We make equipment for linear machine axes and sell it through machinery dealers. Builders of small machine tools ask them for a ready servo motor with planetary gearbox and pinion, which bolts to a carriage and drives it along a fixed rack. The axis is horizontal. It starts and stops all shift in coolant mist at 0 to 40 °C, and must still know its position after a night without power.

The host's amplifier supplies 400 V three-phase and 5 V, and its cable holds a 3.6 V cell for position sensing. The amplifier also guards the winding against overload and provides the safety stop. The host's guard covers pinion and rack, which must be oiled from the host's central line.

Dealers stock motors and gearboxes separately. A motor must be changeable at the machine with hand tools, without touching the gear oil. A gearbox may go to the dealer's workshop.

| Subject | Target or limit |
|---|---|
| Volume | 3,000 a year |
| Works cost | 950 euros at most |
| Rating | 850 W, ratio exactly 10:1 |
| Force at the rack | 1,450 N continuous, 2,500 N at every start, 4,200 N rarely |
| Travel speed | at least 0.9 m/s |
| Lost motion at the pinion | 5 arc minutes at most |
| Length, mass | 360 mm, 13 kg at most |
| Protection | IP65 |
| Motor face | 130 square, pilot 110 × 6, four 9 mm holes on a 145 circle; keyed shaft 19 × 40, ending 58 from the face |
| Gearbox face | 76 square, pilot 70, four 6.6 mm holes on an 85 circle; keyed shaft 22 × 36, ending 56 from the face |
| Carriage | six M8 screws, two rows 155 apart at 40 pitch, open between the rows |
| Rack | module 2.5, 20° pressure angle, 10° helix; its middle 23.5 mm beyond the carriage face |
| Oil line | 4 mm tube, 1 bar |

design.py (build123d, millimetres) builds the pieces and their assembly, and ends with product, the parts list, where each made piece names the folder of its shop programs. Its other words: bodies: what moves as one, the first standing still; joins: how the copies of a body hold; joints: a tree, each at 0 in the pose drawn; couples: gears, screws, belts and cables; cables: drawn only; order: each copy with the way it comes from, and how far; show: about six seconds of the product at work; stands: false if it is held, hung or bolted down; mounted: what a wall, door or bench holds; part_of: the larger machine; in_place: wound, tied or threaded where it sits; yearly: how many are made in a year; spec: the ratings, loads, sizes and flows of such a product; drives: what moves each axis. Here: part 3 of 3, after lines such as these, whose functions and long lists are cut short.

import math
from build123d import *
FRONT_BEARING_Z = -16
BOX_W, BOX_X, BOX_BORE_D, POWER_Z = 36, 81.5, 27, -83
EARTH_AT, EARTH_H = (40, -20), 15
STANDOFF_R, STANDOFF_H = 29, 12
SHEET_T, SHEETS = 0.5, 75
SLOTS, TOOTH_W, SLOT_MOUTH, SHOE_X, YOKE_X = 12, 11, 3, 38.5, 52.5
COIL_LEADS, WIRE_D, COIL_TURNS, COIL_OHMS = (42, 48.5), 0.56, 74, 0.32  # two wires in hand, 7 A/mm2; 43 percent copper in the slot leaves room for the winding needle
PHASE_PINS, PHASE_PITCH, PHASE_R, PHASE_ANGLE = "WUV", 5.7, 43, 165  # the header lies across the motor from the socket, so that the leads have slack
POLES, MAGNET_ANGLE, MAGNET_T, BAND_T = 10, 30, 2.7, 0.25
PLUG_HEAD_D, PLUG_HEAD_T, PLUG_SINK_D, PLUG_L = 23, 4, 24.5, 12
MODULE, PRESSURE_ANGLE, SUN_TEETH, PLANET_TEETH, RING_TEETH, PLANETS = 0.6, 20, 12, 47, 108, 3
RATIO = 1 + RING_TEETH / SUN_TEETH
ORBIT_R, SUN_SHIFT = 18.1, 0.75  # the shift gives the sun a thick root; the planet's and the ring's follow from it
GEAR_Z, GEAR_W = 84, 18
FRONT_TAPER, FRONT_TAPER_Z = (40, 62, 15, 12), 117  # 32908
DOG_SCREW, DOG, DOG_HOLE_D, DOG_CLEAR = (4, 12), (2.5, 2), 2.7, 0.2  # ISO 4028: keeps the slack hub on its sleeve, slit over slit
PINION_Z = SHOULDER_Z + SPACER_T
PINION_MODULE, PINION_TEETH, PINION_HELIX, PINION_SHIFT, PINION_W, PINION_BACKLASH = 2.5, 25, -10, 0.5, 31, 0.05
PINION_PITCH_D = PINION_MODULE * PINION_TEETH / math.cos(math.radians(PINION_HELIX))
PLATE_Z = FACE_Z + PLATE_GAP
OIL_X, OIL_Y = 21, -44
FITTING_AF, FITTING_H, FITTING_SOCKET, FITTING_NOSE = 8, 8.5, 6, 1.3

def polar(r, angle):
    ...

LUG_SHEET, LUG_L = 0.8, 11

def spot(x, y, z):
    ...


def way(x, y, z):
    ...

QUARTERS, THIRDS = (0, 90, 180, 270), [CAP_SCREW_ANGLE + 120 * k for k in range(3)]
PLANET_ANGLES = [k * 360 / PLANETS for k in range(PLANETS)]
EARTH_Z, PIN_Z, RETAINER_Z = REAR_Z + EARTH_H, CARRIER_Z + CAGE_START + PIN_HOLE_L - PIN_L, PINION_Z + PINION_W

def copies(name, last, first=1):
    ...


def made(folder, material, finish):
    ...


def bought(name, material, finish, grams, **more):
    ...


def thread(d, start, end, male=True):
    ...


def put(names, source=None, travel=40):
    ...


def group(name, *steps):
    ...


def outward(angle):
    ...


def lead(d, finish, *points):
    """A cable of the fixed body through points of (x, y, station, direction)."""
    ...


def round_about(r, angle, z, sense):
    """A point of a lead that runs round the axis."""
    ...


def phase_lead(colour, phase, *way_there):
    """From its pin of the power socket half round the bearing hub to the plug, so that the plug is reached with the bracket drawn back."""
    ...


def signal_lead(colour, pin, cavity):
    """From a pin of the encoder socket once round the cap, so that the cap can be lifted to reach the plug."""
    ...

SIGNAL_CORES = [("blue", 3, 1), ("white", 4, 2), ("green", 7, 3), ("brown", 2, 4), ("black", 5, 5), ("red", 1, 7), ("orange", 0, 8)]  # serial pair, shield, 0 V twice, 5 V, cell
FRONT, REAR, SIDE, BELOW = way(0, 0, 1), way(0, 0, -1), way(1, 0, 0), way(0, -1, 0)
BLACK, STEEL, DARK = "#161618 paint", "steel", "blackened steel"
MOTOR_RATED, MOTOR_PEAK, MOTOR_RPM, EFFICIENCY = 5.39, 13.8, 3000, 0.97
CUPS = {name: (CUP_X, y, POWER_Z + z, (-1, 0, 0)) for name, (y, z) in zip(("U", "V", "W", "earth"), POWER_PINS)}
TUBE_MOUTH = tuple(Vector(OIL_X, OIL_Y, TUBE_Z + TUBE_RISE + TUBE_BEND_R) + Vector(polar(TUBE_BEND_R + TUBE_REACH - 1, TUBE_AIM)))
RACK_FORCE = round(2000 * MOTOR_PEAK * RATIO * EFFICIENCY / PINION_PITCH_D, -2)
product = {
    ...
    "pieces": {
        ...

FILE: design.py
        "Planet carrier": made("planet_carrier", "alloy steel 42CrMo4", STEEL),
        "Planet": made("planet", "case-hardening steel 16MnCr5", STEEL),
        "Planet pin": made("planet_pin", "case-hardening steel 16MnCr5", STEEL),
        "Sun shaft": made("sun_shaft", "case-hardening steel 16MnCr5", STEEL),
        "Clamp hub": made("clamp_hub", "alloy steel 42CrMo4", DARK),
        "Input cover": made("input_cover", "aluminium 6061-T6", "aluminium"),
        "Adapter block": made("adapter_block", "aluminium 6061-T6", "aluminium"),
        "Front flange": made("front_flange", "aluminium A380", BLACK),
        "Motor frame": made("motor_frame", "aluminium 6063-T6", BLACK),
        "Rear bracket": made("rear_bracket", "aluminium A380", BLACK),
        "Encoder cap": made("encoder_cap", "aluminium A380", BLACK),
        "Cap gasket": made("cap_gasket", "rubber NBR", "black rubber"),

        "Stator lamination": made("stator_lamination", "electrical steel M400-50A", STEEL),
        "Rotor lamination": made("rotor_lamination", "electrical steel M400-50A", STEEL),
        "Bobbin": made("bobbin", "PBT-GF30 V0", "#e6dfc8 plastic"),
        "Slot liner": made("slot_liner", "PET", "white plastic"),
        "Phase separator": made("phase_separator", "PET", "white plastic"),
        "Wiring board": made("wiring_board", "FR4", "green"),
        "Motor shaft": made("motor_shaft", "steel C45", STEEL),
        "Rotor end ring": made("rotor_end_ring", "brass C360", "brass"),
        "Encoder hub": made("encoder_hub", "aluminium 6061-T6", "aluminium"),
        "Encoder board": made("encoder_board", "FR4", "green"),
        "Mounting plate": made("mounting_plate", "aluminium 6061-T6", "aluminium"),
        "Distance ring": made("distance_ring", "stainless steel 303", "stainless steel"),
        "Pinion": made("pinion", "alloy steel 42CrMo4", STEEL),
        "Pinion spacer": made("pinion_spacer", "steel C45", DARK),
        "Retaining cap": made("retaining_cap", "steel C45", DARK),
        "Oil tube": made("oil_tube", "copper", "copper"),
        "Needle cage": bought("needle roller bearing K 10x13x16", STEEL, STEEL, 4),
        "Thrust washer": bought("hardened thrust bearing washer AS 1024", STEEL, STEEL, 3),
        "Front bearing cone": bought("tapered roller bearing 32908, 40x62x15", STEEL, STEEL, 105),
        "Front bearing cup": bought("tapered roller bearing 32908, 40x62x15", STEEL, STEEL, 55),
        "Rear bearing cone": bought("tapered roller bearing 32005 X, 25x47x15", STEEL, STEEL, 75),
        "Rear bearing cup": bought("tapered roller bearing 32005 X, 25x47x15", STEEL, STEEL, 35),
        "Input bearing inner ring": {"bought": "BEARING 6005"},
        "Input bearing outer ring": {"bought": "BEARING 6005"},
        "Drive end bearing inner ring": {"bought": "BEARING 6205"},
        "Drive end bearing outer ring": {"bought": "BEARING 6205"},
        "Encoder end bearing inner ring": {"bought": "BEARING 6204"},
        "Encoder end bearing outer ring": {"bought": "BEARING 6204"},
        "Output seal": bought("radial shaft seal 38x62x7, FKM", "rubber FKM", "black rubber", 18),
        "Input seal": bought("radial shaft seal 25x47x7, FKM", "rubber FKM", "black rubber", 12),
        "Motor seal": bought("radial shaft seal 25x40x5, NBR", "rubber NBR", "black rubber", 6),
        "Cover O-ring": {"bought": "ORING 68x2"},
        "Elastic ring": {"bought": "ORING 43x2"},
        "Frame O-ring": {"bought": "ORING 121x1.5"},
        "Preload shim": bought("bearing shim 41x47x1, chosen in steps of 0.02 for the preload", STEEL, STEEL, 3),
        "Cover circlip": bought("circlip DIN 472 47x1.75", "spring steel", DARK, 7, flexible=True),
        "Flange circlip": bought("circlip DIN 472 52x2", "spring steel", DARK, 9, flexible=True),
        "Sun circlip": bought("circlip DIN 471 25x1.2", "spring steel", DARK, 2, flexible=True),
        "Wave washer": bought("bearing preload wave spring 47x39.7x0.46, 4 waves, free height 3.8, 129 N at 2", "spring steel", DARK, 1.8, flexible=True),
        # Wire, bought on the reel and wound onto the teeth; each coil is drawn as one block
        "Stator coil": bought(f"motor winding: enamelled copper wire 2 x {WIRE_D}, grade 2, {COIL_TURNS} turns, {COIL_OHMS} ohm, 3.5 A", "copper", "copper", 40),
        "Stator potting": bought("filled epoxy potting resin, class F, 0.8 W/m K, poured under vacuum", "epoxy", "black plastic", 100),
        "Rotor magnet": bought("neodymium arc magnet N42SH, R35.2 x R32.5 x 37.5, 30 degrees", "neodymium", "nickel", 13.5),
        "Rotor band": bought("glass-fibre banding tape 0.25, in epoxy", "glass fibre", "#c9b97a plastic", 4),
        "Code disc": bought("reflective glass code disc iC-Haus PZ03S, 26x11.6x1, absolute, for the read head iC-PZ2656", "glass", "chrome", 1.1),
        "Encoder shim": bought("shim ring DIN 988 11x17x1.5, chosen from 1 to 2 in steps of 0.1 for the read gap", STEEL, STEEL, 1.5),
        "Turn magnet": bought("neodymium disc magnet N35SH 10x2, magnetised across", "neodymium", "nickel", 1.2),
        "Half key": bought("half key 5x2.6x25", STEEL, STEEL, 2.4),
        "Output key": bought("parallel key DIN 6885 A 6x6x28", STEEL, STEEL, 7.5),
        "Access plug": bought("screw plug DIN 908 M18x1.5", STEEL, "zinc steel", 33, threads=[thread(18, 0, -PLUG_L)]),
        "Tube fitting": bought("compression fitting M6 for 4 mm tube", "brass", "nickel", 4, threads=[thread(6, 0, -6)]),
        "Standoff": bought("hexagon standoff M3x12, male and female", "brass", "nickel", 2.5, threads=[thread(3, 0, -6), thread(3, STANDOFF_H, STANDOFF_H - 7, False)]),
        "Power socket": bought("power socket MS3102A18-10P, 4 pins, 500 V 23 A", "aluminium", "#2a2a28 paint", 32),
        "Encoder socket": bought("encoder socket CM10-R10P, 10 pins, 5 V signal", "zinc", BLACK, 16),
        "Power socket gasket": bought("flange gasket for shell 18", "rubber NBR", "black rubber", 0.8),
        "Encoder socket gasket": bought("flange gasket for shell 10", "rubber NBR", "black rubber", 0.4),
        "Earth lug": bought("crimp ring terminal M4 for 1 mm2", "copper", "tin", 0.8),
        "Phase header": bought("right-angle header Molex Mega-Fit, one row of 3 pins, 600 V 23 A", "PA6-GF30", "black plastic", 3),
        "Phase plug": bought("keyed plug Molex Mega-Fit, one row of 3 pins, 600 V 23 A", "PA6-GF30", "black plastic", 3),
        "Encoder header": bought("header JST BM08B-GHS-TBT, 8 pins", "PA6", "white plastic", 0.3),
        "Encoder plug": bought("keyed plug JST GHR-08V-S, 8 pins", "PA6", "white plastic", 0.2),
        # All screws without a spring washer, except the clamp screw, go in with thread locker; the plug and the fittings with thread sealant. These are no pieces
        "Cover screw": {"bought": "ISO4762 M4x16", "finish": DARK},
        "Block screw": {"bought": "ISO4762 M5x35", "finish": DARK},
        "Clamp screw": {"bought": "ISO4762 M6x25", "finish": DARK},  # class 12.9 at 14 N m
        "Plate screw": {"bought": "ISO4017 M6x20", "finish": DARK},  # class 10.9 at 14 N m
        "Frame screw": {"bought": "ISO4762 M6x25", "finish": DARK},
        "Motor screw": {"bought": "ISO4762 M8x30", "finish": DARK},
        "Cap screw": {"bought": "ISO4762 M3x25", "finish": DARK},
        "Pinion screw": {"bought": "ISO10642 M8x25", "finish": "zinc steel"},
        "Power socket screw": {"bought": "ISO7045 M3x10", "finish": "nickel"},
        "Encoder socket screw": {"bought": "ISO7045 M3x8", "finish": "nickel"},
        "Board screw": {"bought": "ISO7045 M3x6"},
        "Earth screw": {"bought": "ISO7045 M4x8"},
        "Socket washer": {"bought": "DIN137 M3", "finish": "nickel"},
        "Earth washer": {"bought": "DIN137 M4"},
        "Dog screw": bought("dog-point set screw ISO 4028 M4x12", STEEL, DARK, 0.8, threads=[thread(DOG_SCREW[0], 0, DOG[1] - DOG_SCREW[1])]),
        "Hub set screw": {"bought": "ISO4026 M3x5"},
    },
    "bodies": {
        "housing": ["Gear housing-1"],
        "output": ["Planet carrier-1", *copies("Planet pin", PLANETS), *copies("Thrust washer", 2 * PLANETS), "Front bearing cone-1", "Rear bearing cone-1",
                   "Pinion spacer-1", "Output key-1", "Pinion-1", "Retaining cap-1", "Pinion screw-1"],
        "rotor": ["Motor shaft-1", *copies("Rotor lamination", SHEETS), "Rotor end ring-1", *copies("Rotor magnet", POLES), "Rotor band-1", "Half key-1",
                  "Drive end bearing inner ring-1", "Encoder end bearing inner ring-1", "Encoder shim-1", "Encoder hub-1", "Code disc-1", "Turn magnet-1", "Hub set screw-1",
                  "Sun shaft-1", "Input bearing inner ring-1", "Sun circlip-1", "Clamp hub-1", "Clamp screw-1", "Dog screw-1"],
        **{f"planet {k}": [f"Planet-{k}", f"Needle cage-{k}"] for k in range(1, PLANETS + 1)},  # a cage turns at about half its planet's speed
    },
    "joins": [
        *[[pin, "Planet carrier-1", "press"] for pin in copies("Planet pin", PLANETS)],
        ["Ring gear-1", "Gear housing-1", "press"],  # into the housing at 100 C, with an oil-proof retaining compound of the 180 C grade against creep, which is no piece
        ["Pinion-1", "Planet carrier-1", "press"],  # warmed to 150 C and drawn onto its spacer by a stud in the shaft's end thread
        ["Front bearing cone-1", "Planet carrier-1", "press"], ["Rear bearing cone-1", "Planet carrier-1", "press"],
        ["Front bearing cup-1", "Gear housing-1", "press"], ["Rear bearing cup-1", "Input cover-1", "press"],
        ["Output seal-1", "Gear housing-1", "press"], ["Input seal-1", "Input cover-1", "press"], ["Motor seal-1", "Front flange-1", "press"],
        # The ball bearings are warmed to 90 C and slid on, so that no force passes through their balls
        ["Input bearing inner ring-1", "Sun shaft-1", "press"],
        ["Drive end bearing inner ring-1", "Motor shaft-1", "press"], ["Encoder end bearing inner ring-1", "Motor shaft-1", "press"],
        ["Clamp hub-1", "Sun shaft-1", "clamp"], ["Sun shaft-1", "Motor shaft-1", "clamp"],
        *[[sheet, "Motor frame-1", "press"] for sheet in copies("Stator lamination", SHEETS)],  # a shrink fit
        *[[sheet, "Motor shaft-1", "press"] for sheet in copies("Rotor lamination", SHEETS)],
        ["Rotor end ring-1", "Motor shaft-1", "press"],
        *[[pole, "Rotor lamination-40", "glue"] for pole in copies("Rotor magnet", POLES)],  # each is bonded to the whole pack
        *[["Rotor band-1", pole, "glue"] for pole in copies("Rotor magnet", POLES)],
        *[[winding, "Wiring board-1", "solder"] for winding in copies("Stator coil", SLOTS)],
        *[["Stator potting-1", potted, "glue"] for potted in (*copies("Stator coil", SLOTS), *copies("Slot liner", SLOTS), *copies("Bobbin", 2 * SLOTS),
                                                              *copies("Phase separator", SLOTS // 2), "Stator lamination-1", "Wiring board-1")],
        ["Code disc-1", "Encoder hub-1", "glue"], ["Turn magnet-1", "Encoder hub-1", "glue"],
        ["Phase header-1", "Wiring board-1", "solder"], ["Encoder header-1", "Encoder board-1", "solder"],
        ["Phase plug-1", "Phase header-1", "press"], ["Encoder plug-1", "Encoder header-1", "press"],  # keyed plugs with a latch
        ["Oil tube-1", "Tube fitting-1", "crimp"],  # the fitting's nut closes a ferrule on the tube
    ],
    "joints": [
        {"name": "output", "type": "hinge", "on": "housing", "moves": "output", "at": spot(0, 0, FRONT_TAPER_Z), "axis": FRONT},
        {"name": "rotor", "type": "hinge", "on": "housing", "moves": "rotor", "at": spot(0, 0, FRONT_BEARING_Z), "axis": FRONT},
        *[{"name": f"planet {k}", "type": "hinge", "on": "output", "moves": f"planet {k}", "at": spot(*polar(ORBIT_R, a), GEAR_Z + GEAR_W / 2), "axis": FRONT}
          for k, a in enumerate(PLANET_ANGLES, 1)],
    ],
    "couples": [
        *[{"follows": f"planet {k}", "drive": "output", "ratio": -RING_TEETH / PLANET_TEETH, "between": [f"Planet-{k}", "Ring gear-1"]} for k in range(1, PLANETS + 1)],
        {"follows": "rotor", "drive": "output", "ratio": RATIO, "between": ["Sun shaft-1", "Planet-1"]},
    ],
    "drives": [{"joint": "output", "by": ["Stator coil-1", "Rotor magnet-1"], "rated": round(MOTOR_RATED * RATIO * EFFICIENCY), "peak": round(MOTOR_PEAK * RATIO * EFFICIENCY),
                "speed": MOTOR_RPM * 6 / RATIO, "brake": False}],
    # Power: three phases of 400 V from the host's amplifier, 3.5 A rated and 8.5 A peak; pins A, B, C of the power socket (U, V, W) go by 1 mm2 leads to a plug on the
    #   wiring board, which joins four coils in series for each phase, in star. Pin D is earth and ends on the screw in the rear bracket.
    # Encoder: 5 V, 0.1 A from the amplifier, 0.02 mA from a 3.6 V cell in the host's cable for the turn count, the RS-485 pair and the cable's shield; seven leads from the
    #   socket to the board's plug. The shield reaches the earthed rear bracket through a plated mounting hole of the board and its standoff.
    # The drivers, the fuses, the winding's overload model and the two-channel stop are in the amplifier. The motor has no brake and no fan.
    "cables": [
        phase_lead("red", "U", (60, 5, POWER_Z + 3.5, (-1, 0.3, 0)), round_about(47, 28, POWER_Z + 3.5, 1)),
        phase_lead("white", "V", (61, 6, POWER_Z - 3.5, (-0.9, 0.5, 0)), round_about(52, 26, POWER_Z - 1, 1)),
        phase_lead("blue", "W", (58, -2, POWER_Z - 3.5, (-1, 0.3, 0)), round_about(41, 26, POWER_Z, 1)),
        lead(2, "green plastic", CUPS["earth"], (50, 1, POWER_Z + 1.5, (-1, 0, -0.2)), (EARTH_AT[0], EARTH_AT[1] + LUG_L, EARTH_Z + 1.6, (0, -1, 0))),
        *[signal_lead(*core) for core in SIGNAL_CORES],
    ],
    "order": [
        put("Gear housing-1"), put("Front bearing cup-1", REAR, 80), put("Ring gear-1", REAR, 50),
        group("carrier", put("Planet carrier-1"),
              *[step for k, a in enumerate(PLANET_ANGLES, 1) for step in (
                  group(f"planet {k}", put(f"Planet-{k}"), put(f"Needle cage-{k}", REAR, 20),
                        put(f"Thrust washer-{2 * k - 1}", REAR, 5), put(f"Thrust washer-{2 * k}", FRONT, 5)),  # grease keeps them in their recesses
                  put(f"@planet {k}", outward(a), 30), put(f"Planet pin-{k}", REAR, 50))],
              put("Front bearing cone-1", FRONT, 70), put("Rear bearing cone-1", REAR, 20)),
        put("@carrier", REAR, 130), put("Output seal-1", FRONT, 50),
        group("input", put("Input cover-1"), put("Cover circlip-1", FRONT, 20), put("Preload shim-1", FRONT, 45), put("Rear bearing cup-1", FRONT, 45), put("Cover O-ring-1", FRONT, 45)),
        put("@input", REAR, 50), put(copies("Cover screw", 4), REAR, 25), put("Elastic ring-1", REAR, 30),
        # The gear oil is poured in before the sun closes the housing for life; it is no piece
        # The sun's bearing is in its bore before the teeth meet, and the output is rocked until they slip in
        group("sun", put("Sun shaft-1"), put(["Input bearing inner ring-1", "Input bearing outer ring-1"], REAR), put("Sun circlip-1", REAR, 30)),
        put("@sun", REAR, 70), put("Cover circlip-2", REAR, 30), put("Input seal-1", REAR, 30),
        group("clamp", put("Clamp hub-1"), put("Clamp screw-1", BELOW)), put("@clamp", REAR, 20), put("Dog screw-1", BELOW, 20),
        put("Adapter block-1", REAR, 30), put(copies("Block screw", 4), REAR, 75),
        # The sheets of rotor and stator are bonded into packs first, and the stator goes into the heated frame; they are put in one by one here
        group("motor", put("Front flange-1"),
              put(["Drive end bearing inner ring-1", "Drive end bearing outer ring-1"], REAR, 25), put("Flange circlip-1", REAR, 10),
              group("rotor", put("Motor shaft-1"), *[put(sheet, REAR, 95) for sheet in copies("Rotor lamination", SHEETS)], put("Rotor end ring-1", REAR, 50),
                    *[put(pole, outward(k * 360 / POLES), 10) for k, pole in enumerate(copies("Rotor magnet", POLES))], {"put": ["Rotor band-1"], "in_place": "wound"},
                    put(["Encoder end bearing inner ring-1", "Encoder end bearing outer ring-1"], REAR, 35)),
              put("@rotor", REAR, 85), put("Frame O-ring-1", REAR, 95),
              group("stator", put("Motor frame-1"), *[put(sheet, REAR, 50) for sheet in copies("Stator lamination", SHEETS)], put(copies("Slot liner", SLOTS), REAR, 50),
                    put(copies("Bobbin", 2 * SLOTS)[::2], FRONT, 15), put(copies("Bobbin", 2 * SLOTS)[1::2], REAR, 15),
                    *[{"put": [winding], "in_place": "wound"} for winding in copies("Stator coil", SLOTS)], put(copies("Phase separator", SLOTS // 2), REAR, 60),
                    group("wiring", put("Wiring board-1"), put("Phase header-1", REAR, 10)), put("@wiring", REAR, 10), {"put": ["Stator potting-1"], "in_place": "poured"}),
              put("@stator", REAR, 100), put(copies("Frame screw", 4), FRONT),
              # The power socket comes with its four leads, the plug and the lug on, and these go through the box while the bracket is open
              group("bracket", put("Rear bracket-1"), put("Power socket gasket-1", SIDE, 10), put("Power socket-1", SIDE, 20), put(copies("Socket washer", 4), SIDE, 30),
                    put(copies("Power socket screw", 4), SIDE, 30), put("Earth lug-1", FRONT), put("Earth washer-1", FRONT), put("Earth screw-1", FRONT),
                    put("Wave washer-1", FRONT), put("Frame O-ring-2", FRONT, 10)),
              put("Phase plug-1", outward(PHASE_ANGLE - 90), 15),
              put("@bracket", REAR, 50), put(copies("Frame screw", 8, 5), REAR, 55), put("Motor seal-1", FRONT, 60), put("Half key-1", SIDE, 10),
              # The shim is chosen by the depth from the standoffs' ends to the stub's shoulder; the hub is held against it while its screw is tightened
              put(copies("Standoff", 3), REAR, 20), put("Encoder shim-1", REAR, 15),
              group("disc", put("Encoder hub-1"), put("Code disc-1", REAR, 10), put("Turn magnet-1", REAR, 10)), put("@disc", REAR, 15), put("Hub set screw-1", SIDE, 15),
              group("encoder", put("Encoder board-1"), put("Encoder header-1", REAR, 10)), put("@encoder", REAR, 10), put(copies("Board screw", 3), REAR, 15),
              group("cap", put("Encoder cap-1"), put("Encoder socket gasket-1", SIDE, 10), put("Encoder socket-1", SIDE, 15), put(copies("Socket washer", 8, 5), SIDE, 20),
                    put(copies("Encoder socket screw", 4), SIDE, 20)),
              put("Cap gasket-1", REAR, 25), put("Encoder plug-1", REAR, 10), put("@cap", REAR, 25), put(copies("Cap screw", 3), REAR, 45)),
        put("@motor", REAR, 65), put(copies("Motor screw", 4), REAR, 35), put("Access plug-1", BELOW, 20),
        put(copies("Distance ring", 4), FRONT, 60),
        group("plate", put("Mounting plate-1"), put("Tube fitting-1", FRONT, 10), put("Tube fitting-2", REAR, 10)),
        put("@plate", FRONT, 65),
        *[{"put": [screw], "path": [way(0, 0, -21), way(*polar(25, a + 45), 0)]} for screw, a in zip(copies("Plate screw", 4), QUARTERS)],
        put("Pinion spacer-1", FRONT), put("Output key-1", SIDE, 10), put("Pinion-1", FRONT, 35), put("Retaining cap-1", FRONT, 10), put("Pinion screw-1", FRONT, 30),
        put("Oil tube-1", FRONT, 10),
    ],
    "show": [{"move": {"output": 360}, "seconds": 2.5}, {"move": {"output": 450}, "seconds": 1}, {"move": {"output": 0}, "seconds": 2.5}],
    "stands": False,  # the plate is bolted to the host's carriage, whose guard covers pinion and rack
    "mounted": ["Mounting plate-1"],
    "part_of": "rack-and-pinion axis of a machine tool",
    "spec": {
        "grams": 11500,
        "volts": 400, "watts": 850, "ip": 65,
        "flows": [{"of": "oil", "bar": 1, "in": spot(OIL_X, OIL_Y, PLATE_Z - FITTING_H + 1), "out": spot(*TUBE_MOUTH), "bore": 2}],
        "loads": [{"on": "Pinion-1", "newtons": RACK_FORCE, "way": SIDE, "at": spot(0, PINION_PITCH_D / 2, PINION_Z + PINION_W / 2)},
                  {"joint": "output", "newton_metres": round(MOTOR_PEAK * RATIO * EFFICIENCY)}],
    },
}
